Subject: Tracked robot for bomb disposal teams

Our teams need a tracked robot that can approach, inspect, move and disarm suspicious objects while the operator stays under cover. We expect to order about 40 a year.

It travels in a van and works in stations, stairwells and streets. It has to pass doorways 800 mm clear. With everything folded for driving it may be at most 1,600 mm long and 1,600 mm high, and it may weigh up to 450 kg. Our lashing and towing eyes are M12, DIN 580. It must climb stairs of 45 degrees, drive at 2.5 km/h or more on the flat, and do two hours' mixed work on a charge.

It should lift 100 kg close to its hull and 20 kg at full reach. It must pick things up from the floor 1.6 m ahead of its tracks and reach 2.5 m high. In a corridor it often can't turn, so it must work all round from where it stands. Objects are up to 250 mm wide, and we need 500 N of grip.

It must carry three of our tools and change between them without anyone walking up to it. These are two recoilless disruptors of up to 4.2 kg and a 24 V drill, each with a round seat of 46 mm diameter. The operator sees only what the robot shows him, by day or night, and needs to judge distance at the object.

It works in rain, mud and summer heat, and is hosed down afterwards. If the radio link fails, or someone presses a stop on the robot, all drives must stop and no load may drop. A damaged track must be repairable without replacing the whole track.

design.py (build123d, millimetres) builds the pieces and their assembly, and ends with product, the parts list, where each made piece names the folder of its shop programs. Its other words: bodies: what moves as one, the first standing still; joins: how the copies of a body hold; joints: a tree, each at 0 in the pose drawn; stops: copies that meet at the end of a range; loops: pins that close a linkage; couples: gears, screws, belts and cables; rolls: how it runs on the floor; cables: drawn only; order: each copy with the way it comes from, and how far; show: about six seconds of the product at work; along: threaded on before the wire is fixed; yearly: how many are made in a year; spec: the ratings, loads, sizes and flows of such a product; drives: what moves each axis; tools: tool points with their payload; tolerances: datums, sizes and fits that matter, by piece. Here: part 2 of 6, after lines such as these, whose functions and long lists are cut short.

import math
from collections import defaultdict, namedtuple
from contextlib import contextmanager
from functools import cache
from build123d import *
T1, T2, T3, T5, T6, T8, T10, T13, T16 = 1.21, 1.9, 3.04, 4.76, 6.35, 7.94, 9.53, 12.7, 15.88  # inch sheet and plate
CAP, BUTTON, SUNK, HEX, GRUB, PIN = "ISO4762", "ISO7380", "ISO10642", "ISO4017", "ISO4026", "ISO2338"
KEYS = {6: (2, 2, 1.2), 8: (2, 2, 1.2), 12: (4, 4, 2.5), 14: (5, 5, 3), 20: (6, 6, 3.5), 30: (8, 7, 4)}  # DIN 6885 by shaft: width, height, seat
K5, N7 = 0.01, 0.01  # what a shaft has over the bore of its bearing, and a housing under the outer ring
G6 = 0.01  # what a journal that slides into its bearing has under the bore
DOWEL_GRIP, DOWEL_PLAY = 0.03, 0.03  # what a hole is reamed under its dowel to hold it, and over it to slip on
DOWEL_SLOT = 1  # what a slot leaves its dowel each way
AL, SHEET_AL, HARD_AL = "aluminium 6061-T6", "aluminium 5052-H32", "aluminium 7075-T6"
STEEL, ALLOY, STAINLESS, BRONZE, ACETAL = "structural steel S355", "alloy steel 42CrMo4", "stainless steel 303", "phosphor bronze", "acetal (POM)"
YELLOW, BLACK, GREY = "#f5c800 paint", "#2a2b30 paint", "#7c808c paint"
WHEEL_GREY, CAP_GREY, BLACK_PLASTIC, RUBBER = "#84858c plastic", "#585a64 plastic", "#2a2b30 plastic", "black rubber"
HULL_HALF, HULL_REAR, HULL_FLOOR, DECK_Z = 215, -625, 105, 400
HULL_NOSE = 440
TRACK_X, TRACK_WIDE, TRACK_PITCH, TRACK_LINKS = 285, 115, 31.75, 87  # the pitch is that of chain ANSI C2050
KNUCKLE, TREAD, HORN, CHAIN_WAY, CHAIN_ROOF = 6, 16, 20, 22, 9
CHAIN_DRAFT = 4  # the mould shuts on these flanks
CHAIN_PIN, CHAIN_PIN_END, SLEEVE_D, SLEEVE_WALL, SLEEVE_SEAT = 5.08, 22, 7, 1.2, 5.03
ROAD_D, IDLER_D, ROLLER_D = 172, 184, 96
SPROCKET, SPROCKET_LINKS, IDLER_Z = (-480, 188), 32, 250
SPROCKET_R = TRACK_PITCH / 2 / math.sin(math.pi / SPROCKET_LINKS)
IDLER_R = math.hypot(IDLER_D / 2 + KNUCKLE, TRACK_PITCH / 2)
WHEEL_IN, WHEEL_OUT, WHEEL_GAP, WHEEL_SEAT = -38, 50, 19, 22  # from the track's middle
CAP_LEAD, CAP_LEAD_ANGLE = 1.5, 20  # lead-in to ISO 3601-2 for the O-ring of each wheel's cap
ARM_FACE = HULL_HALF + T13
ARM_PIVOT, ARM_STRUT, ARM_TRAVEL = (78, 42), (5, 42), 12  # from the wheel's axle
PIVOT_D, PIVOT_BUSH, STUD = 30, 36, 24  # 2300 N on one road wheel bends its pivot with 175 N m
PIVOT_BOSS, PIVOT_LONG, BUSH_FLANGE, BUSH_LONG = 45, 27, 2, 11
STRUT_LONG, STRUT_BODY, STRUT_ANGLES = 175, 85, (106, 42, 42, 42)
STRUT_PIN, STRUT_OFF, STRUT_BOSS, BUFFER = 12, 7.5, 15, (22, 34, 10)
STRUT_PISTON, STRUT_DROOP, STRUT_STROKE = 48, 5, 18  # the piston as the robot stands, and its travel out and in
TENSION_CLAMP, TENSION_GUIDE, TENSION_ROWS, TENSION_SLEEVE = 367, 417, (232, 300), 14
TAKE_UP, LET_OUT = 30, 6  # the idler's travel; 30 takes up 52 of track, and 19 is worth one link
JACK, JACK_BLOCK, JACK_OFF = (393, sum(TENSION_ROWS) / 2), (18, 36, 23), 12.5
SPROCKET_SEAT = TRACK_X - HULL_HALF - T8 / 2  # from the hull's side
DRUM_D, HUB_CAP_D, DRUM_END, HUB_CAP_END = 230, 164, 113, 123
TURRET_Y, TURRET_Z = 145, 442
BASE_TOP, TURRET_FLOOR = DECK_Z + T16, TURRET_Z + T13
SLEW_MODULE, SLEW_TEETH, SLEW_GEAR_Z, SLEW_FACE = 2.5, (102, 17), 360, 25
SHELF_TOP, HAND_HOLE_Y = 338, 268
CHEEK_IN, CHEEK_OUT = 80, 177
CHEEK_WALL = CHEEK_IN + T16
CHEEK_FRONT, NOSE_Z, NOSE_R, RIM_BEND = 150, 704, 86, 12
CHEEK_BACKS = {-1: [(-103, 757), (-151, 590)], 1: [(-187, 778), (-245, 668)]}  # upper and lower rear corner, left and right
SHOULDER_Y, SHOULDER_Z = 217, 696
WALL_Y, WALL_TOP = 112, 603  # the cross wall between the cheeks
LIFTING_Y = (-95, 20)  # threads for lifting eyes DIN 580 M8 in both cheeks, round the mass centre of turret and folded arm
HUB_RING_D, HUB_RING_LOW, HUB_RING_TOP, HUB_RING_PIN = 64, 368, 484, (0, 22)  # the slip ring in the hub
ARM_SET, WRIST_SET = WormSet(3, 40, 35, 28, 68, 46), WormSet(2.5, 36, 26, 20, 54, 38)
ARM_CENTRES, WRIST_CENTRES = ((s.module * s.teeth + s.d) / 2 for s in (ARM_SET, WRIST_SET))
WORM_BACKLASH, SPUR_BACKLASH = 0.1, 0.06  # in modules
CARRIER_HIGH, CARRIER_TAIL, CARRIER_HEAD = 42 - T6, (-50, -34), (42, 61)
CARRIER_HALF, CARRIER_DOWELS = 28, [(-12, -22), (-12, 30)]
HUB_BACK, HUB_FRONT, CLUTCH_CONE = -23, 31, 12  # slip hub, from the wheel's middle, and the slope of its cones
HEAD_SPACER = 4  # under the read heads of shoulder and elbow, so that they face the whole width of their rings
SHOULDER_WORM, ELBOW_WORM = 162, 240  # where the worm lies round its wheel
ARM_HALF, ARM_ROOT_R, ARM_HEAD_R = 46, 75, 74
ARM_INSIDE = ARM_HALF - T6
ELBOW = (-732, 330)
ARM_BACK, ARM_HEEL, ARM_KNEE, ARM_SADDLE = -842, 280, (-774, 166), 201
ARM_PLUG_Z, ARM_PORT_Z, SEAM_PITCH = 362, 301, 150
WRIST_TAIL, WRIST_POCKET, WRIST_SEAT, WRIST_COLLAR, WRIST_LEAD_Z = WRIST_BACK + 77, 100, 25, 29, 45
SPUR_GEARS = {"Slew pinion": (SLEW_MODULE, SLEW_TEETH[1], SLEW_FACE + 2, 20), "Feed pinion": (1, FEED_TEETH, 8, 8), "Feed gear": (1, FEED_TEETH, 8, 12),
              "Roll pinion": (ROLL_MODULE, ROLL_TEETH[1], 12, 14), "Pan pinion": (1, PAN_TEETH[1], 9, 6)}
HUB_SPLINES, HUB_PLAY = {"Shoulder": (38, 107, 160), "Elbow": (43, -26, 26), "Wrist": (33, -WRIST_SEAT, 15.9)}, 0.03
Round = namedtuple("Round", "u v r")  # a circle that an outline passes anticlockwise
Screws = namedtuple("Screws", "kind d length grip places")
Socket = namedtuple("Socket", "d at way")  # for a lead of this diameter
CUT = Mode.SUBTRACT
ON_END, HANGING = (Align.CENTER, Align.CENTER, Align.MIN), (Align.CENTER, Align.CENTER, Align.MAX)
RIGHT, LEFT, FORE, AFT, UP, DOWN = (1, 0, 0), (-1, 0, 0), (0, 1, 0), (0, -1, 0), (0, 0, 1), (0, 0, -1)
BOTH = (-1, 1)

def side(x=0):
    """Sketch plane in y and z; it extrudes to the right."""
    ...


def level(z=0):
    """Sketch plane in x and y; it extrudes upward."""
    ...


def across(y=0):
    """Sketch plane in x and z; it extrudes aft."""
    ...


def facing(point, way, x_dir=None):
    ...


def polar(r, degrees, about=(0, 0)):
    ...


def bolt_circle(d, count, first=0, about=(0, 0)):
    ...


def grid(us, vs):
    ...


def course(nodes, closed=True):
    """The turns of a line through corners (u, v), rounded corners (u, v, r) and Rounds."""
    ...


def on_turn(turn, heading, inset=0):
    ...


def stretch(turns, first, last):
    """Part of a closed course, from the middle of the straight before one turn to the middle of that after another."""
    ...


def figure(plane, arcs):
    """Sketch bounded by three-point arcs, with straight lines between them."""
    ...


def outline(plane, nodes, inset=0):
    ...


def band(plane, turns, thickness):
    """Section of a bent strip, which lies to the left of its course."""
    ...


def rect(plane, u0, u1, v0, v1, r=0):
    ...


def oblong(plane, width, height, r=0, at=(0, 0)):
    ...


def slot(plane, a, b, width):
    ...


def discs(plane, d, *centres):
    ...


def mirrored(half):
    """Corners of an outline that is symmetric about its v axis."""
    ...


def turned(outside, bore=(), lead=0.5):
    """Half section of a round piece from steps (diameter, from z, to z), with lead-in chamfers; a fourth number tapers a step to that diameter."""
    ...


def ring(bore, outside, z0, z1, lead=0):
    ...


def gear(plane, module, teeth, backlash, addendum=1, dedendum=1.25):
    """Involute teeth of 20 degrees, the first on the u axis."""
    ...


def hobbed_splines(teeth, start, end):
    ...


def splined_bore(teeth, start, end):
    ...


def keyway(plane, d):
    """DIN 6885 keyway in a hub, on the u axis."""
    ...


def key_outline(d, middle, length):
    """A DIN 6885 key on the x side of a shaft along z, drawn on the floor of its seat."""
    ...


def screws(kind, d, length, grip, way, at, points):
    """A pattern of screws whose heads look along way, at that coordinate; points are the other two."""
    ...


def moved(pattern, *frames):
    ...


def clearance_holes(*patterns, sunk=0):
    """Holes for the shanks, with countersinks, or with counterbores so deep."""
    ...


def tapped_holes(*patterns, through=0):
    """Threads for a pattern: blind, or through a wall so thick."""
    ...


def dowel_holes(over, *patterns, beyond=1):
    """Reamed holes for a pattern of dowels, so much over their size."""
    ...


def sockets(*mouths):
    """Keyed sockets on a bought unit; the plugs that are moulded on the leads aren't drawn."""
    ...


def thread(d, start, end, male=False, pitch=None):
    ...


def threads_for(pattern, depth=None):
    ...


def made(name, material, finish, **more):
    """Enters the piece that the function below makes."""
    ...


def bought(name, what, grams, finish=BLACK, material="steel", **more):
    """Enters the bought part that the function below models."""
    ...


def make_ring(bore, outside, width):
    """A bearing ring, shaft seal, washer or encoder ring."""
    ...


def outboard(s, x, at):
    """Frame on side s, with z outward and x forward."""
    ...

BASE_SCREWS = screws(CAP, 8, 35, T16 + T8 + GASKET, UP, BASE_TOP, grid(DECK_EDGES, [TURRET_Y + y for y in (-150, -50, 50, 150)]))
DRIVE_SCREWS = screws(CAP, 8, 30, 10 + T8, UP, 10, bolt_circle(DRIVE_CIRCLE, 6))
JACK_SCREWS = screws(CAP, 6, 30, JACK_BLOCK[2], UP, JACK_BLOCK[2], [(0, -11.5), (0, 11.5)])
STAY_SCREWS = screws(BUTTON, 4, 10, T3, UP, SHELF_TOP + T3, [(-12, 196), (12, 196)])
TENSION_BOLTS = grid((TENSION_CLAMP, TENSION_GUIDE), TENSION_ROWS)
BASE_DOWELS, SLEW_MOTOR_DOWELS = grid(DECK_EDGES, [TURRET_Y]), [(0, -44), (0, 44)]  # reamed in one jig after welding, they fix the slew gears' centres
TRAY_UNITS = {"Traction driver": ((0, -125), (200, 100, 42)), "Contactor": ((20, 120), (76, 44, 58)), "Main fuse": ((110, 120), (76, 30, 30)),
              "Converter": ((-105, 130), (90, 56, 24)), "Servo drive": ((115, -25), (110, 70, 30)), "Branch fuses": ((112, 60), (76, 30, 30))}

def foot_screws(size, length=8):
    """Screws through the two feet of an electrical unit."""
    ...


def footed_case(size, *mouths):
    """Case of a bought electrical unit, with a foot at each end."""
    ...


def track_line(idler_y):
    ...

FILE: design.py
def lay_track(idler_y):
    """The hinge pins, one pitch apart round the wheels, and the length that is left over."""
    turns = course(track_line(idler_y))
    runs = [(t, t.r * (t.end - t.start), math.dist(on_turn(t, t.end), on_turn(n, n.start))) for t, n in zip(turns, turns[1:] + turns[:1])]
    whole = sum(arc + straight for _, arc, straight in runs)

    def point(way):
        way %= whole
        for turn, arc, straight in runs:
            if way <= arc + straight:
                return polar(max(way - arc, 0), math.degrees(turn.end), on_turn(turn, turn.start + min(way, arc) / turn.r))
            way -= arc + straight

    pins, way = [], 0
    for _ in range(TRACK_LINKS):
        pins.append(point(way))
        for _ in range(4):
            way += TRACK_PITCH - math.dist(pins[-1], point(way))
    return pins, way - whole


IDLER_Y = 465
for _ in range(8):  # the jack screw takes up the slack
    IDLER_Y += lay_track(IDLER_Y)[1] / 1.7
TRACK_PINS = lay_track(IDLER_Y)[0]
HUB_CIRCLE = bolt_circle(84, 12)
HUB_SCREWS = screws(SUNK, 8, 65, HUB_CAP_END - SPROCKET_SEAT, UP, HUB_CAP_END, HUB_CIRCLE)
TENSION_CROTCH = JACK[0] + JACK_BLOCK[0] / 2 + LET_OUT  # where the jack screw bears


def chain_roof():
    """Section of the chain's way through a link, beyond the hinge pins."""
    return outline(side(), mirrored([(CHAIN_WAY / 2, 0), (CHAIN_WAY / 2 - CHAIN_ROOF * math.tan(math.radians(CHAIN_DRAFT)), CHAIN_ROOF)]))


@made("Track link", "rubber NR", "#3b3b40 rubber")
def make_track_link(bored=True):
    """Hard rubber link: x along the track from pin to pin, z toward the ground."""
    half, middle, split, gap = TRACK_WIDE / 2, TRACK_PITCH / 2, 34, KNUCKLE + 0.6
    with BuildPart() as link:
        extrude(slot(across(half), (0, 0), (TRACK_PITCH, 0), 2 * KNUCKLE), TRACK_WIDE)
        extrude(outline(across(half), [(middle - 9, KNUCKLE), (middle + 9, KNUCKLE), (middle + 7, TREAD), (middle - 7, TREAD)]), TRACK_WIDE)
        extrude(outline(across(WHEEL_GAP - 2), [(middle - 8, -KNUCKLE), (middle - 3, -HORN), (middle + 3, -HORN), (middle + 8, -KNUCKLE)]), 2 * WHEEL_GAP - 4)
        extrude(rect(level(-KNUCKLE), -gap, gap, -split, split), 2 * KNUCKLE, mode=CUT)
        for s in BOTH:
            extrude(rect(level(-KNUCKLE), TRACK_PITCH - gap, TRACK_PITCH + gap, s * (split - 0.5), s * half), 2 * KNUCKLE, mode=CUT)
        extrude(oblong(level(-HORN), 2 * TRACK_PITCH, CHAIN_WAY, at=(middle, 0)), HORN, mode=CUT)
        extrude(chain_roof(), 2 * TRACK_PITCH, both=True, mode=CUT)
        extrude(oblong(level(), CHAIN_PIN + 0.3, 2 * CHAIN_PIN_END + 1, at=(TRACK_PITCH, 0)), -KNUCKLE, mode=CUT)  # lets the chain's pin in
        if bored:
            extrude(discs(across(half), SLEEVE_D - 0.3), TRACK_WIDE, mode=CUT)
            extrude(discs(across(half), SLEEVE_D + 0.2, (TRACK_PITCH, 0)), TRACK_WIDE, mode=CUT)
    return link.part


@made("Hinge sleeve", "stainless steel 304", "stainless steel")
def make_hinge_sleeve():
    """Pressed in from each edge of the track, through two links; its reamed end grips the chain's hardened pin."""
    with BuildPart() as sleeve:
        revolve(ring(SLEEVE_D - 2 * SLEEVE_WALL, SLEEVE_D, CHAIN_WAY / 2, TRACK_WIDE / 2), Axis.Z)
        extrude(discs(level(), SLEEVE_SEAT), CHAIN_PIN_END + 2, mode=CUT)
    return sleeve.part


@bought("Track chain", "roller chain ANSI C2050 with every pin extended on both sides, 87 pitches with one offset link", 2700, "blackened steel")
def make_track_chain():
    with BuildPart() as chain:
        for x in (-10.25, 4.75):
            extrude(outline(side(x), track_line(IDLER_Y), -7.5), 5.5)
            extrude(outline(side(x), track_line(IDLER_Y), 7.5), 5.5, mode=CUT)
        extrude(discs(side(-4.75), 10.16, *TRACK_PINS), 9.5)
        extrude(discs(side(-CHAIN_PIN_END), CHAIN_PIN, *TRACK_PINS), 2 * CHAIN_PIN_END)
    return chain.part


def wheel_section(d, waist, cap):
    """Twin wheel with two seats for bearings 6004 and a recess for its cap."""
    rims = [(d - 4, WHEEL_IN, WHEEL_IN + 2, d), (d, WHEEL_IN + 2, -WHEEL_GAP), *waist, (d, WHEEL_GAP, WHEEL_OUT - 3), (d, WHEEL_OUT - 3, WHEEL_OUT, d - 6)]
    seat = 41.8  # still tight when the acetal has grown at 60 C
    mouth = cap + 2 * CAP_LEAD * math.tan(math.radians(CAP_LEAD_ANGLE))
    bores = [(43, WHEEL_IN, WHEEL_IN + 0.5, seat), (seat, WHEEL_IN + 0.5, -WHEEL_SEAT), (36, -WHEEL_SEAT, WHEEL_SEAT),
             (seat, WHEEL_SEAT, WHEEL_OUT - 6.5), (seat, WHEEL_OUT - 6.5, WHEEL_OUT - 6, 43), (cap, WHEEL_OUT - 6, WHEEL_OUT - CAP_LEAD), (cap, WHEEL_OUT - CAP_LEAD, WHEEL_OUT, mouth)]
    return turned(rims, bores, lead=0)


@made("Road wheel", ACETAL, WHEEL_GREY)
def make_road_wheel():
    with BuildPart() as wheel:
        revolve(wheel_section(ROAD_D, [(100, -WHEEL_GAP, WHEEL_GAP)], 92), Axis.Z)
    return wheel.part


@made("Idler", ACETAL, WHEEL_GREY)
def make_idler():
    rib = round(2 * IDLER_R - 15, 1)  # the chain runs on the middle rib
    with BuildPart() as wheel:
        revolve(wheel_section(IDLER_D, [(148, -WHEEL_GAP, -9), (rib, -9, 9), (148, 9, WHEEL_GAP)], 92), Axis.Z)
    return wheel.part


@made("Support roller", ACETAL, WHEEL_GREY)
def make_support_roller():
    with BuildPart() as wheel:
        revolve(wheel_section(ROLLER_D, [(60, -WHEEL_GAP, WHEEL_GAP)], 50), Axis.Z)
    return wheel.part


CAP_THICK, CAP_CORD = 5.9, 2.5


def wheel_cap(d):
    """A pressed cap; the O-ring in its groove is squeezed by a fifth, and keeps it in when it is wet or warm."""
    land = (CAP_THICK - 3.15) / 2
    with BuildPart() as cap:
        revolve(turned([(16, -3, 0), (d + 0.08, 0, land), (d - 1.6 * CAP_CORD, land, CAP_THICK - land), (d + 0.08, CAP_THICK - land, CAP_THICK)], lead=0), Axis.Z)
        extrude(discs(level(CAP_THICK), 5), -6.6, mode=CUT)  # blind thread for a puller
    return cap.part


@made("Wheel cap", ACETAL, CAP_GREY)
def make_wheel_cap():
    return wheel_cap(92)


@made("Roller cap", ACETAL, CAP_GREY)
def make_roller_cap():
    return wheel_cap(50)


AXLE_END = WHEEL_SEAT + 12
AXLE_SCREW = screws(BUTTON, 8, 16, 2.5, UP, AXLE_END + 2, [(0, 0)])


@made("Stub axle", STEEL, "zinc steel")
def make_stub_axle():
    seat = ARM_FACE - TRACK_X
    with BuildPart() as axle:
        revolve(turned([(19.9, seat - T10, seat), (26, seat, -AXLE_END), (20 + K5, -AXLE_END, AXLE_END - 0.5)]), Axis.Z)
        tapped_holes(AXLE_SCREW)
    return axle.part


@made("Roller axle", STEEL, "zinc steel")
def make_roller_axle():
    seat = HULL_HALF - TRACK_X
    with BuildPart() as axle:
        revolve(turned([(12, seat - STUD, seat), (26, seat, -AXLE_END), (20 + K5, -AXLE_END, AXLE_END - 0.5)]), Axis.Z)
        tapped_holes(AXLE_SCREW)
    return axle.part


@made("Wheel spacer", AL, "aluminium")
def make_wheel_spacer():
    with BuildPart() as spacer:
        revolve(ring(20.5, 26, -WHEEL_SEAT, WHEEL_SEAT, 0.3), Axis.Z)
    return spacer.part


@made("Swing arm", STEEL, "zinc steel")
def make_swing_arm():
    with BuildPart() as arm:
        extrude(outline(side(-T10 / 2), [Round(0, 0, 25), Round(*ARM_PIVOT, 32), Round(*ARM_STRUT, STRUT_BOSS)]), T10)
        extrude(discs(side(-T10 / 2), 20), T10, mode=CUT)
        extrude(discs(side(-T10 / 2), PIVOT_BOSS, ARM_PIVOT), T10, mode=CUT)
        extrude(discs(side(-T10 / 2), 14, ARM_STRUT), T10, mode=CUT)
    return arm.part


@made("Pivot boss", STEEL, "zinc steel")
def make_pivot_boss():
    """Welded through its arm; the overhang of 2300 N on the wheel presses with 41 MPa on the bushes' seats."""
    with BuildPart() as boss:
        revolve(ring(PIVOT_BUSH, PIVOT_BOSS - 0.1, BUSH_FLANGE, PIVOT_LONG - BUSH_FLANGE), Axis.Z)
    return boss.part


@made("Pivot bush", BRONZE, "bronze")
def make_pivot_bush():
    """One from each end of the boss: their flanges hold the arm between the hull and the pin's head."""
    flange = BUSH_FLANGE - 0.1
    with BuildPart() as bush:
        revolve(turned([(PIVOT_BUSH + 0.08, -BUSH_LONG, 0), (44, 0, flange)], [(PIVOT_D, -BUSH_LONG, flange)]), Axis.Z)
    return bush.part


@made("Pivot pin", ALLOY, "zinc steel")
def make_pivot_pin():
    """It runs with 0.08 of play when it is plated, and its bushes have closed by 0.08 in the boss."""
    with BuildPart() as pin:
        revolve(turned([(12, -STUD, 0), (PIVOT_D - 0.18, 0, PIVOT_LONG), (38, PIVOT_LONG, PIVOT_LONG + 4)]), Axis.Z)
        for s in BOTH:
            extrude(oblong(level(PIVOT_LONG + 1), 6, 30, at=(s * 19, 0)), 4, mode=CUT)  # spanner flats
    return pin.part


EYE_FROM, EYE_TO = STRUT_OFF - 6, STRUT_OFF + 6
STRUT_SCREW = screws(BUTTON, 5, 10, 1.2, UP, EYE_TO + 1.2, [(0, 0)])


def strut_pin(*root):
    """Pin for a strut's eye, turned in one piece with its root; z runs outward from the swing arm's face."""
    with BuildPart() as pin:
        revolve(turned([*root, (STRUT_PIN - 0.08, EYE_FROM, EYE_TO)]), Axis.Z)
        tapped_holes(STRUT_SCREW)
    return pin.part


@made("Strut post", ALLOY, "zinc steel")
def make_strut_post():
    return strut_pin((12, -T13 - STUD, -T13), (23, -T13, EYE_FROM))


@made("Strut pin", STEEL, "zinc steel")
def make_strut_pin():  # plug-welded at the back of its arm and dressed flush
    return strut_pin((13.9, -T10, 0), (18, 0, EYE_FROM))


@made("Stop post", ALLOY, "zinc steel")
def make_stop_post():
    with BuildPart() as post:
        revolve(turned([(12, -STUD, 0), (BUFFER[0], 0, BUFFER[2]), (27, BUFFER[2], BUFFER[2] + 2)]), Axis.Z)
    return post.part


@bought("Bump stop", "rubber buffer ring 22x34x10, 90 Shore A", 7, RUBBER, "rubber NR")
def make_bump_stop():
    return make_ring(*BUFFER)


# Each strut is charged until its arm floats at ride height: about 180, 550, 850 and 1150 N from front to rear. It has three quarters of that at full droop, and 2.5 times
# or more at the bump stop, where the eight hold 9 kN at the wheels; the robot with 100 kg asks 4.7, and the rubber stops take what a far reach puts on one corner
STRUT = "progressive gas spring strut 28/14, 180 long, stroke 23, oil-damped with rebound cushion and filling valve, charged to its station's load"


@bought("Strut body", STRUT, 260)
def make_strut_body():
    """x runs from the upper eye to the lower, z outward from the swing arm's face."""
    with BuildPart() as body:
        extrude(discs(side(15), 28, (0, STRUT_OFF)), STRUT_BODY - 15)
        extrude(discs(side(), 11, (0, STRUT_OFF)), 15)
        extrude(discs(level(STRUT_OFF), 22), 5.9, both=True)
        Hole(STRUT_PIN / 2)
        extrude(discs(across(), 8, (22, STRUT_OFF)), 19)  # filling valve
        extrude(discs(side(STRUT_PISTON - STRUT_STROKE), 20.1, (0, STRUT_OFF)), STRUT_STROKE + 6 + STRUT_DROOP, mode=CUT)
        extrude(discs(side(STRUT_PISTON), 14.1, (0, STRUT_OFF)), STRUT_BODY, mode=CUT)
    return body.part


@bought("Strut rod", STRUT, 150, "chrome")
def make_strut_rod():
    with BuildPart() as rod:
        extrude(discs(side(STRUT_PISTON), 20, (0, STRUT_OFF)), 6)
        extrude(discs(side(STRUT_PISTON), 14, (0, STRUT_OFF)), STRUT_LONG - STRUT_PISTON - 13)
        extrude(discs(side(STRUT_LONG), 11, (0, STRUT_OFF)), -15)
        extrude(discs(level(STRUT_OFF), 22, (STRUT_LONG, 0)), 5.9, both=True)
        extrude(discs(level(), STRUT_PIN, (STRUT_LONG, 0)), EYE_TO, mode=CUT)
    return rod.part


@made("Tension bar", STEEL, "#45464a zinc steel")
def make_tension_bar():
    """A fork that slides on two sleeved screws behind the idler; its two clamp screws and its jack screw stand clear of the idler's rim."""
    (low, high), tail, gap = TENSION_ROWS, TENSION_CLAMP - TAKE_UP - 13, JACK_BLOCK[1] / 2 + 1
    with BuildPart() as bar:
        extrude(outline(side(-T13 / 2), [(tail, high + 32, 6), (tail, JACK[1] + gap, 6), (TENSION_CROTCH, JACK[1] + gap, 2), (TENSION_CROTCH, JACK[1] - gap, 2), (tail, JACK[1] - gap, 12),
                                         (tail, low - 15, 12), Round(IDLER_Y, IDLER_Z, IDLER_Z - low + 15), (HULL_NOSE, high + 32, 20)]), T13)
        extrude(discs(side(-T13 / 2), 20, (IDLER_Y, IDLER_Z)), T13, mode=CUT)
        for z in TENSION_ROWS:
            extrude(slot(side(-T13 / 2), (TENSION_CLAMP - TAKE_UP + 2, z), (TENSION_GUIDE + LET_OUT, z), TENSION_SLEEVE + 0.3), T13, mode=CUT)
    return bar.part


@made("Nut plate", STEEL, "zinc steel")
def make_nut_plate():
    with BuildPart() as plate:
        extrude(rect(side(-T10 / 2), TENSION_CLAMP - 11, TENSION_GUIDE + 11, TENSION_ROWS[0] - 11, TENSION_ROWS[1] + 11, 10), T10)
        extrude(discs(side(-T10 / 2), 10, *TENSION_BOLTS), T10, mode=CUT)
    return plate.part


@made("Jack block", AL, BLACK)
def make_jack_block():
    long, wide, high = JACK_BLOCK
    with BuildPart() as block:
        extrude(oblong(level(), long, wide, 2), high)
        clearance_holes(JACK_SCREWS)
        extrude(discs(side(-long / 2), 10, (0, JACK_OFF)), long, mode=CUT)
    return block.part


TRACK_SOCKET = Socket(12, (140, 0, -135), DOWN)
TRACK_MOTOR = "DC motor 24 V 900 W 3000 rpm with bevel-helical gear 47:1, spring brake and encoder"


@bought("Track motor", TRACK_MOTOR, 16500, "#4a5560 paint", threads=threads_for(DRIVE_SCREWS))
def make_track_motor():
    with BuildPart() as motor:
        extrude(oblong(level(-T8), 146, 146, 30), -130)
        extrude(discs(side(60), 110, (0, -80)), 185)
        extrude(discs(side(245), 96, (0, -80)), 45)
        extrude(discs(level(-T8), 50.2), -110, mode=CUT)
        extrude(discs(level(-29.95), 60.2), -70.1, mode=CUT)
        tapped_holes(DRIVE_SCREWS)
        sockets(TRACK_SOCKET)
    return motor.part


@bought("Track motor output", TRACK_MOTOR, 1000, "steel")
def make_track_motor_output():
    with BuildPart() as sleeve:
        revolve(turned([(50, -117, -100), (60, -100, -30), (50, -30, -10)], [(30, -117, -10)]), Axis.Z)
        extrude(keyway(level(-117), 30), 107, mode=CUT)
    return sleeve.part


@made("Sprocket housing", AL, BLACK)
def make_sprocket_housing():  # seats for bearings 32007
    with BuildPart() as housing:
        revolve(turned([(80, -7, 0), (144, 0, 10), (84, 10, 56)], [(62 - N7, -7, 21), (55, 21, 29), (62 - N7, 29, 56)]), Axis.Z)
        clearance_holes(DRIVE_SCREWS)
    return housing.part


@made("Sprocket shaft", ALLOY, "zinc steel")
def make_sprocket_shaft():
    with BuildPart() as shaft:
        revolve(turned([(29.98, -75, -8), (35, -8, 5), (35 + K5, 5, 47), (45, 47, 58), (108, 58, SPROCKET_SEAT), (40, SPROCKET_SEAT, 79)]), Axis.Z)
        extrude(key_outline(30, -42, 56), 10, mode=CUT)
        tapped_holes(HUB_SCREWS, through=9)
    return shaft.part


@made("Sprocket", "steel C45", "blackened steel")
def make_sprocket():
    """Two gaps to each pitch of the chain."""
    gaps = []
    for k in range(2 * SPROCKET_LINKS):
        at = 180 * k / SPROCKET_LINKS
        seat = [polar(5.3, at + a, polar(SPROCKET_R, at)) for a in (-115, 180, 115)]
        gaps += [[polar(SPROCKET_R + 3.5, at - 2.4)], seat, [polar(SPROCKET_R + 3.5, at + 2.4)]]
    with BuildPart() as sprocket:
        extrude(figure(level(SPROCKET_SEAT), gaps), T8)
        extrude(discs(level(SPROCKET_SEAT), 40.3), T8, mode=CUT)
        extrude(discs(level(SPROCKET_SEAT), 44, *bolt_circle(172, 8, 22.5)), T8, mode=CUT)
        clearance_holes(HUB_SCREWS)
    return sprocket.part


@made("Sprocket drum", ACETAL, CAP_GREY)
def make_sprocket_drum():
    back = SPROCKET_SEAT + T8
    with BuildPart() as drum:
        revolve(turned([(DRUM_D, back, DRUM_END - 10), (DRUM_D, DRUM_END - 10, DRUM_END, DRUM_D - 30)], [(40.1, back, DRUM_END)]), Axis.Z)
        extrude(discs(level(back), 12.5, *HUB_CIRCLE), DRUM_END - back, mode=CUT)  # for steel sleeves, which bear the screws' load
        extrude(discs(level(back), 12.5, *bolt_circle(184, 3)), DRUM_END - back, mode=CUT)  # drain holes
    return drum.part


@made("Sprocket cap", AL, GREY)
def make_sprocket_cap():
    with BuildPart() as cap:
        revolve(turned([(HUB_CAP_D, DRUM_END, HUB_CAP_END - 4), (HUB_CAP_D, HUB_CAP_END - 4, HUB_CAP_END, HUB_CAP_D - 12)]), Axis.Z)
        clearance_holes(HUB_SCREWS)
    return cap.part


# ---------------------------------------------------------------- worm drives of shoulder, elbow and wrist

HEAD_HOLES, HEAD_GRIP = [(0, -8), (0, 8)], 11.5
HEAD_SCREWS = screws(CAP, 3, 16, HEAD_GRIP, UP, HEAD_GRIP, HEAD_HOLES)
ARM_HEAD_SCREWS = screws(CAP, 3, 20, HEAD_GRIP + HEAD_SPACER, UP, HEAD_GRIP, HEAD_HOLES)
MOTOR_SCREWS = screws(CAP, 5, 20, 8, UP, CARRIER_HEAD[1] + 8, grid((-21, 21), (-29, 29)))
Drive = namedtuple("Drive", "wheel worm head")
Footing = namedtuple("Footing", "screws dowels")


def worm_drive(centre, s, angle, centres=ARM_CENTRES):
    """Frames of a worm drive on a wall that faces side s, with the worm at that angle round the wheel."""
    wheel = facing(centre, (s, 0, 0), (0, *polar(1, angle)))
    return Drive(wheel, wheel * facing((centres, 0, 0), (0, s, 0), LEFT), wheel * Rot(0, 0, -90 * s) * Pos(60, 0, HEAD_SPACER - CARRIER_HIGH))


def carrier_footing(s, face, wall, screw_long, dowel_long):
    """Four screws and two dowels through a wall on side s of a worm's carrier; the dowels bear the worm's thrust."""
    way, at = (0, s, 0), s * (face + wall)
    return Footing(screws(SUNK, 8, screw_long, wall, way, at, grid((-12, 12), (sum(CARRIER_TAIL) / 2, sum(CARRIER_HEAD) / 2))), screws(PIN, 10, dowel_long, wall, way, at, CARRIER_DOWELS))


ELBOW_CARRIER_TOP = 2 * ARM_INSIDE - CARRIER_HIGH
CHEEK_FOOTINGS = {s: carrier_footing(-s, CARRIER_HIGH, T16, 25, 26) for s in BOTH}
ELBOW_FOOTINGS = {s: carrier_footing(s, face, T6, 16, 16) for s, face in zip(BOTH, (CARRIER_HIGH, ELBOW_CARRIER_TOP))}


def cut_worm(gears):
    """One right-hand start with straight flanks of 20 degrees."""
    lead, slope = math.pi * gears.module, math.tan(math.radians(20))
    root, tip = gears.d / 2 - 1.25 * gears.module, gears.d / 2 + 1.2 * gears.module
    low, high = (lead / 4 + (r - gears.d / 2) * slope for r in (root, tip))
    groove = Solid.sweep(outline(Plane.XZ, [(root, -low), (tip, -high), (tip, high), (root, low)]), Edge.make_helix(lead, lead, gears.d / 2), is_frenet=True)
    reach = math.ceil((gears.length / 2 + high) / lead)
    for k in range(-reach, reach):
        add(Pos(0, 0, k * lead) * groove, mode=CUT)


def tooth_gap(gears, z):
    """What the worm's thread sweeps out of its wheel, so far from the wheel's middle."""
    module, pitch, slope = gears.module, gears.module * gears.teeth / 2, math.tan(math.radians(20))
    centres = pitch + gears.d / 2
    root, tip = centres - math.sqrt((gears.d / 2 + 1.25 * module) ** 2 - z ** 2), pitch + 1.6 * module

    def flank(x, s):
        """A point of the thread's flank, and the point of the wheel that it touches."""
        r = math.hypot(centres - x, z)
        y = s * ((math.pi / 4 + WORM_BACKLASH / 2) * module + (gears.d / 2 - r) * slope) + module / 2 * math.asin(z / r)
        touch = (pitch - x) * r / (s * slope * (centres - x) + module / 2 * z / r)
        return (x, y), polar(math.hypot(x, touch), math.degrees(math.atan2(touch, x) - (touch - y) / pitch))

    right, left = ([flank(x, s)[1] for x in (root, (root + tip) / 2, tip)] for s in BOTH)
    return figure(level(z), [[flank(root, -1)[0]], right, left[::-1], [flank(root, 1)[0]]])


def cone(gears, start, end):
    """One of a slip hub's two cones, as a step between two distances from the wheel's middle."""
    near, far = (gears.bore + 2 * (abs(z) - 1) * math.tan(math.radians(CLUTCH_CONE)) for z in (start, end))
    return near, start, end, far


def worm_wheel(gears):
    """A throated wheel, whose teeth wrap round the worm and touch it along lines."""
    module, half = gears.module, gears.face / 2
    gap = Solid.make_loft([tooth_gap(gears, (half + 0.3) * k / 3).outer_wire() for k in range(-3, 4)])
    with BuildPart() as wheel:
        revolve(turned([(module * (gears.teeth + 3), -half, half)], [cone(gears, -half, -1), (gears.bore, -1, 1), cone(gears, 1, half)], 0), Axis.Z)
        Torus((module * gears.teeth + gears.d) / 2, gears.d / 2 - module, mode=CUT)
        with PolarLocations(0, gears.teeth, 180 / gears.teeth):
            add(gap, mode=CUT)
    return wheel.part


def worm_steps(gears, diameters, ends):
    """Bearing seat, collar, thread, collar, bearing seat and keyed end."""
    ends = [*ends[:2], -gears.length / 2, gears.length / 2, *ends[2:]]
    return list(zip([*diameters[:2], gears.d + 2 * gears.module, *diameters[2:]], ends, ends[1:]))


ARM_WORM_STEPS = worm_steps(ARM_SET, (15 - G6, 23, 26, 20 + K5, 13.98), (CARRIER_TAIL[1] - 12, CARRIER_TAIL[1], CARRIER_HEAD[0], CARRIER_HEAD[0] + 16, 86))
WRIST_CUP = WRIST_COLLAR + 11.75  # the back of each bearing 30202
WRIST_WORM_STEPS = worm_steps(WRIST_SET, (15 + K5, 19, 19, 15 + K5, 13.98), (-WRIST_COLLAR - 12, -WRIST_COLLAR, WRIST_COLLAR, WRIST_COLLAR + 13, 69))


# Worms and wheels come from a gear maker as matched sets, and run in grease. By ISO 14521 the wheels' bronze bears 660 MPa on the flanks and 128 of shear at the roots:
# the arm's sets have 560 and 59 at 520 N m, the wrist's 660 and 77 at 300 N m, and the roots 91 and 102 when the clutches slip
@bought("Arm worm", "case-hardened and ground worm shaft, module 3, one start", 550, "steel")
def make_arm_worm():
    with BuildPart() as worm:
        revolve(turned(ARM_WORM_STEPS), Axis.Z)
        extrude(key_outline(14, 73, 20), 10, mode=CUT)
        cut_worm(ARM_SET)
    return worm.part


@bought("Arm worm wheel", "throated worm wheel CuAl10Fe5Ni5, module 3, 40 teeth, with clutch cones", 1700, "bronze", "bronze")
def make_arm_worm_wheel():
    return worm_wheel(ARM_SET)


@bought("Wrist worm", "case-hardened and ground worm shaft, module 2.5, one start", 250, "steel")
def make_wrist_worm():
    with BuildPart() as worm:
        revolve(turned(WRIST_WORM_STEPS), Axis.Z)
        extrude(key_outline(14, 57, 20), 10, mode=CUT)
        cut_worm(WRIST_SET)
    return worm.part


@bought("Wrist worm wheel", "throated worm wheel CuAl10Fe5Ni5, module 2.5, 36 teeth, with clutch cones", 640, "bronze", "bronze")
def make_wrist_worm_wheel():
    return worm_wheel(WRIST_SET)

def worm_carrier(top, footings):
    """A block closed round the worm, with seats for bearings 30202 and 32004; z is the worm's axis, along which it pushes with 13 kN when the clutch slips."""
    (tail, near), (far, head), wide = CARRIER_TAIL, CARRIER_HEAD, top + CARRIER_HIGH
    with BuildPart() as carrier:
        extrude(outline(across(top), mirrored([(22, tail, 5), (CARRIER_HALF, near - 2, 10), (CARRIER_HALF, head)])), wide)
        extrude(discs(across(top), ARM_SET.module * (ARM_SET.teeth + 3) + 2, (ARM_CENTRES, 0)), wide, mode=CUT)  # lets the wheel in
        extrude(discs(level(head), 42 - N7), -head - ARM_SET.length / 2 - 3, mode=CUT)
        extrude(discs(level(), 35 - N7), near - 11.75, mode=CUT)
        extrude(discs(level(), 28), tail, mode=CUT)
        tapped_holes(MOTOR_SCREWS, through=head - far - 3)
        tapped_holes(*(footing.screws for footing in footings.values()))
        dowel_holes(DOWEL_PLAY, *(footing.dowels for footing in footings.values()))
    return carrier.part


@made("Worm carrier", HARD_AL, "aluminium")
def make_worm_carrier():
    """It stands on either face, and so serves both cheeks."""
    return worm_carrier(CARRIER_HIGH, CHEEK_FOOTINGS)


@made("Elbow worm carrier", HARD_AL, "aluminium")
def make_elbow_worm_carrier():
    """It reaches from plate to plate of the upper arm, and is fixed to both."""
    return worm_carrier(ELBOW_CARRIER_TOP, ELBOW_FOOTINGS)


ARM_MOTOR = "servo motor 24 V 330 W 4000 rpm with planetary gear 60:1, brake and encoder"  # 40 N m, which gives 520 at the wheel up to a friction of 0.16
ARM_MOTOR_SOCKET = Socket(8, (0, 0, CARRIER_HEAD[1] + 172), UP)


@bought("Arm motor", ARM_MOTOR, 3100, "#4a5560 paint")
def make_arm_motor():
    face = CARRIER_HEAD[1]
    with BuildPart() as motor:
        revolve(turned([(41.96, face - 4, face), (62, face, face + 68), (60, face + 68, face + 145), (54, face + 145, face + 172)]), Axis.Z)
        extrude(oblong(level(face), 54, 70, 5), 8)
        extrude(discs(level(face - 4), 34), 34, mode=CUT)
        clearance_holes(MOTOR_SCREWS)
        sockets(ARM_MOTOR_SOCKET)
    return motor.part


def keyed_sleeve(bore, outside, z0, z1):
    with BuildPart() as sleeve:
        revolve(ring(bore, outside, z0, z1), Axis.Z)
        extrude(keyway(level(z0), bore), z1 - z0, mode=CUT)
    return sleeve.part


@bought("Arm motor output", ARM_MOTOR, 200, "steel")
def make_arm_motor_output():
    return keyed_sleeve(14, 33.8, CARRIER_HEAD[1], CARRIER_HEAD[1] + 29.9)


# Two steel cones grip each wheel's bore, without linings; in grease, at a friction of 0.1, their disc springs press with 24 and 15 kN, and the cones with about 40 MPa
ARM_CLUTCH, WRIST_CLUTCH = "wet double-cone slip hub 800 N m, splined bore", "wet double-cone slip hub 400 N m, splined bore 35x1x33"
ARM_HUB_THREAD = thread(58, (0, 0, 22), (0, 0, HUB_FRONT), True, 1.5)


def arm_slip_hub(joint):
    with BuildPart() as hub:
        revolve(turned([(100, HUB_BACK, -16), cone(ARM_SET, -16, -1), (60, -1, 20), (58, 20, HUB_FRONT)], lead=0), Axis.Z)
        splined_bore(HUB_SPLINES[joint][0], HUB_BACK, HUB_FRONT)
    return hub.part


@bought("Arm slip hub", ARM_CLUTCH + " 40x1x38", 980, "steel", threads=[ARM_HUB_THREAD])
def make_arm_slip_hub():
    return arm_slip_hub("Shoulder")


@bought("Elbow slip hub", ARM_CLUTCH + " 45x1x43", 880, "steel", threads=[ARM_HUB_THREAD])
def make_elbow_slip_hub():
    return arm_slip_hub("Elbow")


@bought("Arm slip nut", "adjusting nut M58x1.5 with disc springs and keyed pressure cone", 420, "blackened steel", threads=[thread(58, (0, 0, 23), (0, 0, 30), pitch=1.5)])
def make_arm_slip_nut():
    with BuildPart() as nut:
        revolve(turned([cone(ARM_SET, 1, 16), (96, 16, 20), (92, 20, 23, 72), (78, 23, 30)], [(60.2, 1, 23), (58, 23, 30)], 0), Axis.Z)
        with Locations((0, 0, 23)), PolarLocations(39, 4):
            Box(5, 7, 7, align=ON_END, mode=CUT)
    return nut.part


@bought("Wrist slip hub", WRIST_CLUTCH, 380, "steel", threads=[thread(42, (0, 0, 16), (0, 0, 24), True, 1.5)])
def make_wrist_slip_hub():
    with BuildPart() as hub:
        revolve(turned([(64, -18, -12), cone(WRIST_SET, -12, -1), (44, -1, 15), (42, 15, 24), (35, 24, WRIST_SEAT)], [(30.02, -18, WRIST_SEAT)], 0), Axis.Z)
        splined_bore(HUB_SPLINES["Wrist"][0], -18, HUB_SPLINES["Wrist"][2])
    return hub.part


@bought("Wrist slip nut", "adjusting nut M42x1.5 with disc springs and keyed pressure cone", 150, "blackened steel", threads=[thread(42, (0, 0, 18), (0, 0, 24), pitch=1.5)])
def make_wrist_slip_nut():
    with BuildPart() as nut:
        revolve(turned([cone(WRIST_SET, 1, 12), (64, 12, 15), (62, 15, 18, 52), (56, 18, 24)], [(44.2, 1, 18), (42, 18, 24)], 0), Axis.Z)
        with Locations((0, 0, 18)), PolarLocations(28, 4):
            Box(4, 5, 6, align=ON_END, mode=CUT)
    return nut.part


@bought("Encoder head", "read head of an absolute multi-turn ring encoder 5 V, with battery-backed turn counter", 12, BLACK_PLASTIC, "PA6")
def make_encoder_head():
    with BuildPart() as head:
        extrude(oblong(level(), 12, 24, 3), 15)
        clearance_holes(HEAD_SCREWS, sunk=3.5)
    return head.part


def keyed_output(d, z0, z1, key_from, key_to):
    """Output shaft of a bought gearmotor, with its key; a pinion slides on, and retaining compound holds it there."""
    with BuildPart() as shaft:
        revolve(turned([(d - 0.01, z0, z1)], lead=0.3), Axis.Z)
        extrude(key_outline(d, (key_from + key_to) / 2, key_to - key_from), KEYS[d][1])
    return shaft.part


def spur_gear(name):
    module, teeth, face, bore = SPUR_GEARS[name]
    with BuildPart() as wheel:
        extrude(gear(level(), module, teeth, SPUR_BACKLASH * module), face)
        Hole(bore / 2)
        extrude(keyway(level(), bore), face, mode=CUT)
    return wheel.part


# ---------------------------------------------------------------- turret

TURRET = Pos(0, TURRET_Y, 0)
SLEW_MOTOR_SCREWS = screws(CAP, 6, 16, 8, UP, 8, grid((-33, 33), (-33, 33)))
SLEW_HEAD = TURRET * Rot(0, 0, 90) * Pos(72, 0, SHELF_TOP)
OUTER_RING_SCREWS = screws(SUNK, 10, 35, T16, DOWN, DECK_Z, bolt_circle(330, 12, 15))
INNER_RING_SCREWS = screws(CAP, 10, 35, 23, DOWN, TURRET_Z - 23, bolt_circle(265, 12))
SLEW_GEAR_SCREWS = screws(CAP, 10, 90, 78, DOWN, TURRET_Z - 78, bolt_circle(98, 6))
OUTER_RING_DOWELS, INNER_RING_DOWELS = bolt_circle(330, 2), bolt_circle(265, 2, 75)
CHEEK_FEET = screws(SUNK, 8, 30, T13, DOWN, TURRET_Z, grid([s * (CHEEK_IN + T16 / 2) for s in BOTH], (-136, -40, 40, 136)))
WALL_FEET = screws(SUNK, 8, 30, T13, DOWN, TURRET_Z, grid((-35, 35), [WALL_Y]))
WALL_SCREWS = {s: screws(SUNK, 8, 30, T16, (s, 0, 0), s * CHEEK_WALL, grid([WALL_Y], (474, 530, 586))) for s in BOTH}
HUB_RING_SCREWS = screws(CAP, 4, 12, 4, UP, TURRET_FLOOR + 4, bolt_circle(88, 3, 30))
HUB_RING_LEADS = {"plus": (9, 0), "minus": (-9, 4), "radio": (0, -9), "tool": (17, -19)}
BOSS_SCREWS = screws(SUNK, 6, 25, T16, UP, CHEEK_WALL, bolt_circle(100, 6, 30))
STUB_SCREWS = screws(CAP, 10, 35, 12 + T6, UP, ARM_HALF + 12, bolt_circle(108, 8))
SHOULDER_DRIVES = {s: worm_drive((s * (CHEEK_WALL + CARRIER_HIGH), SHOULDER_Y, SHOULDER_Z), s, SHOULDER_WORM) for s in BOTH}
CHEEK_LINES = {s: [(CHEEK_FRONT, TURRET_FLOOR), (CHEEK_FRONT, NOSE_Z - NOSE_R, RIM_BEND), Round(SHOULDER_Y, NOSE_Z, NOSE_R),
                   *((*corner, RIM_BEND + T8) for corner in CHEEK_BACKS[s]), (CHEEK_BACKS[s][1][0], TURRET_FLOOR)] for s in BOTH}
CHEEK_RIMS = {s: course(CHEEK_LINES[s], closed=False) for s in BOTH}
TURRET_SERVOS = [facing((CHEEK_WALL, y, 660), RIGHT, DOWN) for y in (-150, -65, 20)]
TURRET_FUSES, TURRET_FUSES_SIZE = facing((CHEEK_WALL, -195, 530), RIGHT, DOWN), (110, 70, 30)
FUSE_INLETS, FUSE_OUTLETS = [Socket(8, (x, 35, 18), FORE) for x in (8, -10)], [Socket(6, (*at, 30), UP) for at in grid((-5, 25), (-18, 18))]
CHEEK_WINDOW, BASE_SEAL = (-10, 520), (292, 3)
DUCT_LINE = course([(CHEEK_WINDOW[0] + y, TURRET_FLOOR + z, *r) for y, z, *r in mirrored([(82, T2), (62, T2, 2), (62, 100, 2 + T2)])], closed=False)
DUCT_SCREWS = screws(BUTTON, 5, 8, T2, UP, TURRET_FLOOR + T2, grid((-64, 64), [CHEEK_WINDOW[0] + s * 73 for s in BOTH]))
RADIO = facing((CHEEK_OUT + T3, -90, 655), RIGHT, FORE)
RADIO_SCREWS = screws(BUTTON, 5, 10, T3, DOWN, -T3, grid((-70, 70), (-60, 60)))
ANTENNA = (-166, -172, 622)
ANTENNA_LINE = course([(CHEEK_BACKS[-1][1][0], 552), (CHEEK_BACKS[-1][1][0], ANTENNA[2], 4 + T3), (ANTENNA[1] - 24, ANTENNA[2])], closed=False)
ANTENNA_SCREWS = screws(BUTTON, 5, 10, T3, AFT, CHEEK_BACKS[-1][1][0] - T3, [(-168, 565), (-150, 565)])
ANTENNA_LEAD, CONDUIT_PORT = (-150, 530), facing((CHEEK_IN, 20, 590), LEFT, AFT)
EYE_BOLT = facing((150, *polar(-20, math.degrees(CHEEK_RIMS[1][3].start), on_turn(CHEEK_RIMS[1][3], CHEEK_RIMS[1][3].start))),
                  (0, *polar(1, math.degrees(CHEEK_RIMS[1][3].start) - 90)), RIGHT)


def on_cheek_top(s, y):
    """Frame in the middle of a cheek plate's upper edge."""
    turn = CHEEK_RIMS[s][3]
    back, high = on_turn(turn, turn.start)
    return facing((s * (CHEEK_IN + T16 / 2), y, high + (y - back) * math.tan(turn.start)), (0, *polar(1, math.degrees(turn.start) - 90)), RIGHT)


LIFTING_PLUGS = {s: Screws(GRUB, 8, 12, 0, [on_cheek_top(s, y) for y in LIFTING_Y]) for s in BOTH}


def rim_spots(turns, spacing=125):
    """Places for cover screws along the middle of a rim."""
    spots = []
    for turn, following in zip(turns, turns[1:]):
        if turn.r > 50:
            spots += [on_turn(turn, turn.start + k * (turn.end - turn.start), T8 / 2) for k in (0.25, 0.75)]
        a, b = on_turn(turn, turn.end, T8 / 2), on_turn(following, following.start, T8 / 2)
        count = math.ceil((math.dist(a, b) - 25) / spacing)
        spots += [polar(math.dist(a, b) * (k + 0.5) / count, math.degrees(turn.end), a) for k in range(count)]
    return spots


COVER_SCREWS = {s: screws(BUTTON, 4, 12, T3, (s, 0, 0), s * (CHEEK_OUT + T3), rim_spots(CHEEK_RIMS[s])) for s in BOTH}
SLEWING_RING = "sealed four-point slewing ring bearing 240x350x26"
SLEW_DRIVE = "servo motor 24 V 200 W 3000 rpm with planetary gear 200:1, slip clutch, brake and encoder"
SLEW_SOCKET = Socket(8, (0, 27, -186), FORE)


@bought("Turret fuses", "fuse block 32 V 80 A with minus bar and four plug-in outlets of 30 A", 220, BLACK_PLASTIC, "PA6")
def make_turret_fuses():
    return footed_case(TURRET_FUSES_SIZE, *FUSE_INLETS, *FUSE_OUTLETS)


@bought("Slew motor", SLEW_DRIVE, 4200, "#4a5560 paint")
def make_slew_motor():
    with BuildPart() as motor:
        revolve(turned([(54, -200, -172), (62, -172, -88), (72, -88, 0)]), Axis.Z)
        extrude(oblong(level(), 80, 102, 7), 8)
        extrude(discs(level(), 6 + DOWEL_PLAY, *SLEW_MOTOR_DOWELS), 8, mode=CUT)
        extrude(discs(level(8), 20.1), -30, mode=CUT)
        clearance_holes(SLEW_MOTOR_SCREWS)
        sockets(SLEW_SOCKET)
    return motor.part


@bought("Slew motor output", SLEW_DRIVE, 200, "steel")
def make_slew_motor_output():
    return keyed_output(20, -21.9, 47, 24, 46)


@made("Slew pinion", ALLOY, "steel")
def make_slew_pinion():
    return spur_gear("Slew pinion")


@made("Slew gear", ALLOY, "steel")
def make_slew_gear():
    with BuildPart() as wheel:
        extrude(gear(level(SLEW_GEAR_Z), SLEW_MODULE, SLEW_TEETH[0], SPUR_BACKLASH * SLEW_MODULE), SLEW_FACE)
        extrude(discs(level(SLEW_GEAR_Z), 123.9), -12)
        extrude(discs(level(SLEW_GEAR_Z - 12), 76), SLEW_FACE + 12, mode=CUT)
        extrude(discs(level(SLEW_GEAR_Z - 12), 116), 16, mode=CUT)
        extrude(discs(level(SLEW_GEAR_Z), 25, *bolt_circle(190, 16)), SLEW_FACE, mode=CUT)  # they lighten its web
        clearance_holes(SLEW_GEAR_SCREWS)
    return wheel.part


@made("Turret hub", AL, "aluminium")
def make_turret_hub():
    low = SLEW_GEAR_Z + SLEW_FACE
    with BuildPart() as hub:
        revolve(turned([(75.95, low - 5, low), (120, low, TURRET_Z), (75.8, TURRET_Z, TURRET_Z + 5)], [(66, low - 5, TURRET_Z + 5)]), Axis.Z)
        clearance_holes(SLEW_GEAR_SCREWS)
    return hub.part


HUB_RING = "slip ring 64 mm with flange and leads: 2 ways 80 A, 4 ways 10 A, 12 ways for CAN and video"


@bought("Turret slip ring rotor", HUB_RING, 550, "aluminium", "aluminium")
def make_turret_slip_ring_rotor():
    low = HUB_RING_LOW + 10
    with BuildPart() as case:
        revolve(turned([(HUB_RING_D, low, TURRET_FLOOR), (98, TURRET_FLOOR, TURRET_FLOOR + 4), (HUB_RING_D, TURRET_FLOOR + 4, HUB_RING_TOP)],
                       [(30.1, low, low + 8), (36.1, low + 8, HUB_RING_TOP - 8), (0, HUB_RING_TOP - 8, HUB_RING_TOP)], 0), Axis.Z)
        clearance_holes(HUB_RING_SCREWS)
    return case.part


@bought("Turret slip ring stator", HUB_RING, 300, BLACK_PLASTIC, "PA6")
def make_turret_slip_ring_stator():
    low = HUB_RING_LOW + 10
    with BuildPart() as core:
        revolve(turned([(56, HUB_RING_LOW, low - 0.1), (30, low - 0.1, low + 8.1), (36, low + 8.1, HUB_RING_TOP - 8.1)], lead=0), Axis.Z)
        extrude(discs(level(HUB_RING_LOW), 6, HUB_RING_PIN), SHELF_TOP - 2 - HUB_RING_LOW)
    return core.part


@made("Slip ring stay", SHEET_AL, "aluminium")
def make_slip_ring_stay():
    """Holds the stator's pin against turning, and leaves it free to find its own middle."""
    y = TURRET_Y + HUB_RING_PIN[1]
    with BuildPart() as stay:
        extrude(outline(level(SHELF_TOP), mirrored([(9, y - 10, 4), (20, y + 22, 4), (20, y + 37, 4)])), T3)
        extrude(slot(level(SHELF_TOP), (0, y - 2), (0, y + 2), 6.1), T3, mode=CUT)
        clearance_holes(STAY_SCREWS)
    return stay.part


def hole_and_slot(plane, dowels, depth):
    """Each race is ordered with a hole that places it and a radial slot that clocks it."""
    (u, v), r = dowels[1], math.hypot(*dowels[1])
    extrude(discs(plane, 8 + DOWEL_PLAY, dowels[0]), depth, mode=CUT)
    extrude(slot(plane, *(polar(r + s * DOWEL_SLOT, math.degrees(math.atan2(v, u))) for s in BOTH), 8 + DOWEL_PLAY), depth, mode=CUT)


@bought("Slewing ring outer", SLEWING_RING, 4400, "blackened steel", threads=threads_for(OUTER_RING_SCREWS, 22))
def make_slewing_ring_outer():
    with BuildPart() as race:
        revolve(ring(298.2, 350, BASE_TOP, BASE_TOP + 22, 1), Axis.Z)
        hole_and_slot(level(BASE_TOP), OUTER_RING_DOWELS, 12)
        tapped_holes(OUTER_RING_SCREWS, through=22)
    return race.part


@bought("Slewing ring inner", SLEWING_RING, 4300, "blackened steel")
def make_slewing_ring_inner():
    with BuildPart() as race:
        revolve(ring(240, 298, TURRET_Z - 23, TURRET_Z, 1), Axis.Z)
        hole_and_slot(level(TURRET_Z), INNER_RING_DOWELS, -12)
        clearance_holes(INNER_RING_SCREWS)
    return race.part


@made("Turret base", AL, BLACK)
def make_turret_base():
    with BuildPart() as base:
        extrude(oblong(level(DECK_Z), 412, 364, 14), T16)
        extrude(discs(level(DECK_Z), 284), T16, mode=CUT)
        revolve(ring(BASE_SEAL[0] - 1, BASE_SEAL[0] + 2 * BASE_SEAL[1] + 1, DECK_Z, DECK_Z + 0.8 * BASE_SEAL[1]), Axis.Z, mode=CUT)
        extrude(discs(level(DECK_Z), 8 - DOWEL_GRIP, *OUTER_RING_DOWELS), T16, mode=CUT)
        extrude(discs(level(DECK_Z), 8 + DOWEL_PLAY, *((x, y - TURRET_Y) for x, y in BASE_DOWELS)), T16, mode=CUT)
        clearance_holes(OUTER_RING_SCREWS, moved(BASE_SCREWS, TURRET.inverse()))
    return base.part


@made("Turret floor", AL, BLACK)
def make_turret_floor():
    edge, left, right = CHEEK_OUT + T3, CHEEK_BACKS[-1][1][0], CHEEK_BACKS[1][1][0]
    with BuildPart() as floor:
        extrude(outline(level(TURRET_Z), [(edge, CHEEK_FRONT, 3), (-edge, CHEEK_FRONT, 3), (-edge, left, 3), (CHEEK_IN, left, 20), (CHEEK_IN, right, 3), (edge, right, 3)]), T13)
        extrude(discs(level(TURRET_Z), 76), T13, mode=CUT)
        extrude(discs(level(TURRET_Z), 8 - DOWEL_GRIP, *INNER_RING_DOWELS), T13, mode=CUT)
        tapped_holes(INNER_RING_SCREWS, SLEW_GEAR_SCREWS, through=T13)
        tapped_holes(DUCT_SCREWS, HUB_RING_SCREWS)
        clearance_holes(CHEEK_FEET, WALL_FEET)
    return floor.part


@made("Turret wall", AL, BLACK)
def make_turret_wall():
    """Ties the cheeks to each other just under the arm: the thrust of the shoulder's bearings and worms, 1000 N m about each cheek's foot, presses its top with 8 kN."""
    face = across(WALL_Y + T16 / 2)
    with BuildPart() as wall:
        extrude(rect(face, -CHEEK_IN, CHEEK_IN, TURRET_FLOOR, WALL_TOP), T16)
        extrude(oblong(face, 96, 80, 25, (0, 530)), T16, mode=CUT)
        tapped_holes(WALL_FEET, *WALL_SCREWS.values())
    return wall.part


@made("Cable duct", SHEET_AL, BLACK)
def make_cable_duct():
    """Roof over the hub's bore and the cheeks' windows."""
    # the bead of sealant that closes its edges isn't drawn
    with BuildPart() as duct:
        extrude(band(side(0.4 - CHEEK_IN), DUCT_LINE, T2), 2 * CHEEK_IN - 0.8)
        clearance_holes(DUCT_SCREWS)
    return duct.part


def cheek_plate(s):
    drive, wall = SHOULDER_DRIVES[s], side(s * CHEEK_IN)
    with BuildPart() as plate:
        extrude(outline(wall, CHEEK_LINES[s]), s * T16)
        extrude(discs(wall, 80.2, (SHOULDER_Y, SHOULDER_Z)), s * T16, mode=CUT)
        extrude(oblong(wall, 90, 60, 20, CHEEK_WINDOW), s * T16, mode=CUT)
        clearance_holes(moved(BOSS_SCREWS, outboard(s, 0, (SHOULDER_Y, SHOULDER_Z))), moved(CHEEK_FOOTINGS[s].screws, drive.worm), WALL_SCREWS[s])
        dowel_holes(-DOWEL_GRIP, moved(CHEEK_FOOTINGS[s].dowels, drive.worm))
        tapped_holes(CHEEK_FEET, LIFTING_PLUGS[s], moved(ARM_HEAD_SCREWS, drive.head))
        if s > 0:
            extrude(discs(Plane(CONDUIT_PORT), 20), -T16, mode=CUT)
            tapped_holes(moved(foot_screws(TRAY_UNITS["Servo drive"][1], 12), *TURRET_SERVOS), moved(foot_screws(TURRET_FUSES_SIZE, 12), TURRET_FUSES))
    return plate.part


@made("Left cheek plate", AL, BLACK)
def make_left_cheek_plate():
    return cheek_plate(-1)


@made("Right cheek plate", AL, BLACK)
def make_right_cheek_plate():
    return cheek_plate(1)


@made("Left cheek rim", SHEET_AL, BLACK)
def make_left_cheek_rim():
    with BuildPart() as rim:
        extrude(band(side(-CHEEK_OUT), CHEEK_RIMS[-1], T8), CHEEK_OUT - CHEEK_WALL)
        extrude(discs(across(CHEEK_BACKS[-1][1][0]), 10, ANTENNA_LEAD), -T8, mode=CUT)
        tapped_holes(COVER_SCREWS[-1])
        tapped_holes(ANTENNA_SCREWS, through=T8)
    return rim.part


@made("Right cheek rim", SHEET_AL, BLACK)
def make_right_cheek_rim():
    with BuildPart() as rim:
        extrude(band(side(CHEEK_WALL), CHEEK_RIMS[1], T8), CHEEK_OUT - CHEEK_WALL)
        extrude(discs(Plane(EYE_BOLT), 8), -T8, mode=CUT)
        tapped_holes(COVER_SCREWS[1])
    return rim.part


def cheek_cover(s):
    # the bead of liquid gasket on the rim isn't drawn
    with BuildPart() as cover:
        extrude(outline(side(s * CHEEK_OUT), CHEEK_LINES[s]), s * T3)
        clearance_holes(COVER_SCREWS[s])
        if s > 0:
            clearance_holes(moved(RADIO_SCREWS, RADIO))
            extrude(discs(Plane(RADIO), 30), -T3, mode=CUT)
    return cover.part


@made("Left cheek cover", SHEET_AL, BLACK)
def make_left_cheek_cover():
    return cheek_cover(-1)


@made("Right cheek cover", SHEET_AL, BLACK)
def make_right_cheek_cover():
    return cheek_cover(1)


@made("Shoulder housing", AL, BLACK)
def make_shoulder_housing():  # seat for bearing 32008
    """Seal and cup stop on either side of one rib; the two bearings stand back to back, and the stubs' lock nuts set them."""
    # the liquid gasket under its flange isn't drawn
    with BuildPart() as housing:
        revolve(turned([(86, 59, CHEEK_IN - 10), (116, CHEEK_IN - 10, CHEEK_IN), (80, CHEEK_IN, 95)], [(68 - N7, 59, 67), (60, 67, 70), (68 - N7, 70, 95)]), Axis.Z)
        tapped_holes(BOSS_SCREWS, through=10)
    return housing.part


SHOULDER_WHEEL = CHEEK_WALL + CARRIER_HIGH


def stub_section():
    """Pilot, flange, seats for seal and bearing, a neck for the hob to run out in, splines and thread."""
    (teeth, start, end), flange = HUB_SPLINES["Shoulder"], ARM_HALF + 12
    neck = teeth - 2.6
    return turned([(60, ARM_HALF - 6, ARM_HALF), (130, ARM_HALF, flange), (50, flange, 68), (40 + K5, 68, 92), (40 + K5, 92, 97, neck), (neck, 97, start), (teeth + 1.98, start, end), (35, end, end + 13)],
                  [(16, ARM_HALF - 6, end + 13)])


@made("Shoulder stub", ALLOY, "blackened steel")
def make_shoulder_stub():
    with BuildPart() as stub:
        revolve(stub_section(), Axis.Z)
        hobbed_splines(*HUB_SPLINES["Shoulder"])
        clearance_holes(STUB_SCREWS)
    return stub.part


@made("Shoulder spacer", STEEL, "steel")
def make_shoulder_spacer():
    with BuildPart() as spacer:
        revolve(ring(40.2, 50, 89, SHOULDER_WHEEL + HUB_BACK, 0.5), Axis.Z)
    return spacer.part


@bought("Radio box", "data and video radio with video switcher, 12 V 12 W, shielded case", 2400, BLACK, "aluminium", threads=threads_for(RADIO_SCREWS))
def make_radio_box():
    with BuildPart() as box:
        extrude(oblong(level(), 190, 170, 6), 74)
        extrude(oblong(level(74), 194, 174, 8), 8)
        tapped_holes(RADIO_SCREWS)
    return box.part


@made("Antenna bracket", SHEET_AL, BLACK)
def make_antenna_bracket():
    with BuildPart() as bracket:
        extrude(band(side(ANTENNA[0] - 26), ANTENNA_LINE, T3), 52)
        extrude(discs(level(ANTENNA[2]), 12.5, ANTENNA[:2]), -T3, mode=CUT)
        clearance_holes(ANTENNA_SCREWS)
    return bracket.part


@bought("Antenna", "omnidirectional antenna 2.4 GHz, stud M12", 120, "#d9d8cf plastic", "PC", threads=[thread(12, (0, 0, 0), (0, 0, -20), True)])
def make_antenna():
    with BuildPart() as antenna:
        revolve(turned([(12, -20, 0), (32, 0, 8), (27, 8, 168)], lead=1), Axis.Z)
    return antenna.part


@bought("Antenna plug", "coaxial plug with coupling nut M12", 20, "stainless steel", "brass", threads=[thread(12, (0, 0, -14), (0, 0, -20))])
def make_antenna_plug():
    with BuildPart() as plug:
        revolve(turned([(9, -42, -36, 13), (13, -36, -26), (18, -26, -14)], [(0, -42, -20), (12, -20, -14)]), Axis.Z)
    return plug.part


@made("Number plate", SHEET_AL, "aluminium")
def make_number_plate():
    with BuildPart() as plate:
        extrude(oblong(across(CHEEK_BACKS[-1][1][0]), 52, 20, 2, (-134, 472)), T1)
    return plate.part


@bought("Eye bolt", "eye bolt DIN 580 M8", 60, "zinc steel", threads=[thread(8, (0, 0, 0), (0, 0, -13), True)])
def make_eye_bolt():
    """Guides a firing line or the fibre cable, and lifts nothing: the turret hangs level on four eyes in the cheek plates' threads, 30 kg on each."""
    with BuildPart() as bolt:
        revolve(turned([(8, -13, 0), (20, 0, 6)]), Axis.Z)
        with Locations(Pos(0, 0, 20) * Rot(90, 0, 0)):
            Torus(14, 4)
    return bolt.part


# ---------------------------------------------------------------- upper arm

UPPER_ARM = TURRET * Pos(0, SHOULDER_Y, SHOULDER_Z)
NECK_Y, NECK_RUN = ELBOW[0] + ARM_HEAD_R, 75
ARM_LINE = [Round(0, 0, ARM_ROOT_R), (-422, ARM_SADDLE, RIM_BEND + T8), (NECK_Y + NECK_RUN, ARM_SADDLE, RIM_BEND),
            (NECK_Y, ARM_SADDLE + NECK_RUN * math.tan(math.radians(30)), RIM_BEND), Round(*ELBOW, ARM_HEAD_R),
            (ARM_BACK, ELBOW[1] + ARM_HEAD_R, RIM_BEND + T8), (ARM_BACK, ARM_HEEL, RIM_BEND + T8), (*ARM_KNEE, RIM_BEND + T8)]
ARM_RIMS = {name: stretch(course(ARM_LINE), *turns) for name, turns in (("root", (0, 0)), ("top", (1, 4)), ("back", (5, 7)))}
ARM_SCREWS = {s: screws(SUNK, 4, 16, T6, (s, 0, 0), s * ARM_HALF, [p for rim in ARM_RIMS.values() for p in rim_spots(rim, SEAM_PITCH)]) for s in BOTH}
ELBOW_DRIVE = worm_drive((CARRIER_HIGH - ARM_INSIDE, *ELBOW), 1, ELBOW_WORM)
ARM_SOCKET = facing((0, ARM_BACK, ARM_PLUG_Z), AFT, RIGHT)
ARM_PORT = facing((0, ARM_BACK, ARM_PORT_Z), AFT, RIGHT)
ARM_INLET = facing((-ARM_HALF, -88, 20), LEFT, (0, *polar(1, 150)))
ARM_OUTLET = facing((ARM_HALF, -500, 160), RIGHT, (0, *polar(1, 165)))
ELBOW_SCREWS = screws(SUNK, 4, 10, 3.7, UP, ARM_HALF + 3.7, bolt_circle(94, 6))


def seam_dowels(rim, s):
    """Two to each screw on a rim's long straights, flush in holes that are reamed through plate and rim together; at the slew's peak torque each bears 1.5 kN of the seam's shear."""
    spots = []
    for turn, following in zip(rim, rim[1:]):
        a, b = on_turn(turn, turn.end, T8 / 2), on_turn(following, following.start, T8 / 2)
        count = 2 * math.ceil((math.dist(a, b) - 25) / SEAM_PITCH) * (math.dist(a, b) > 50)
        spots += [polar(math.dist(a, b) * (k + 0.5) / count, math.degrees(turn.end), a) for k in range(count)]
    return screws(PIN, 5, 14, T6, (s, 0, 0), s * ARM_HALF, spots)


SEAM_DOWELS = {s: {name: seam_dowels(rim, s) for name, rim in ARM_RIMS.items()} for s in BOTH}
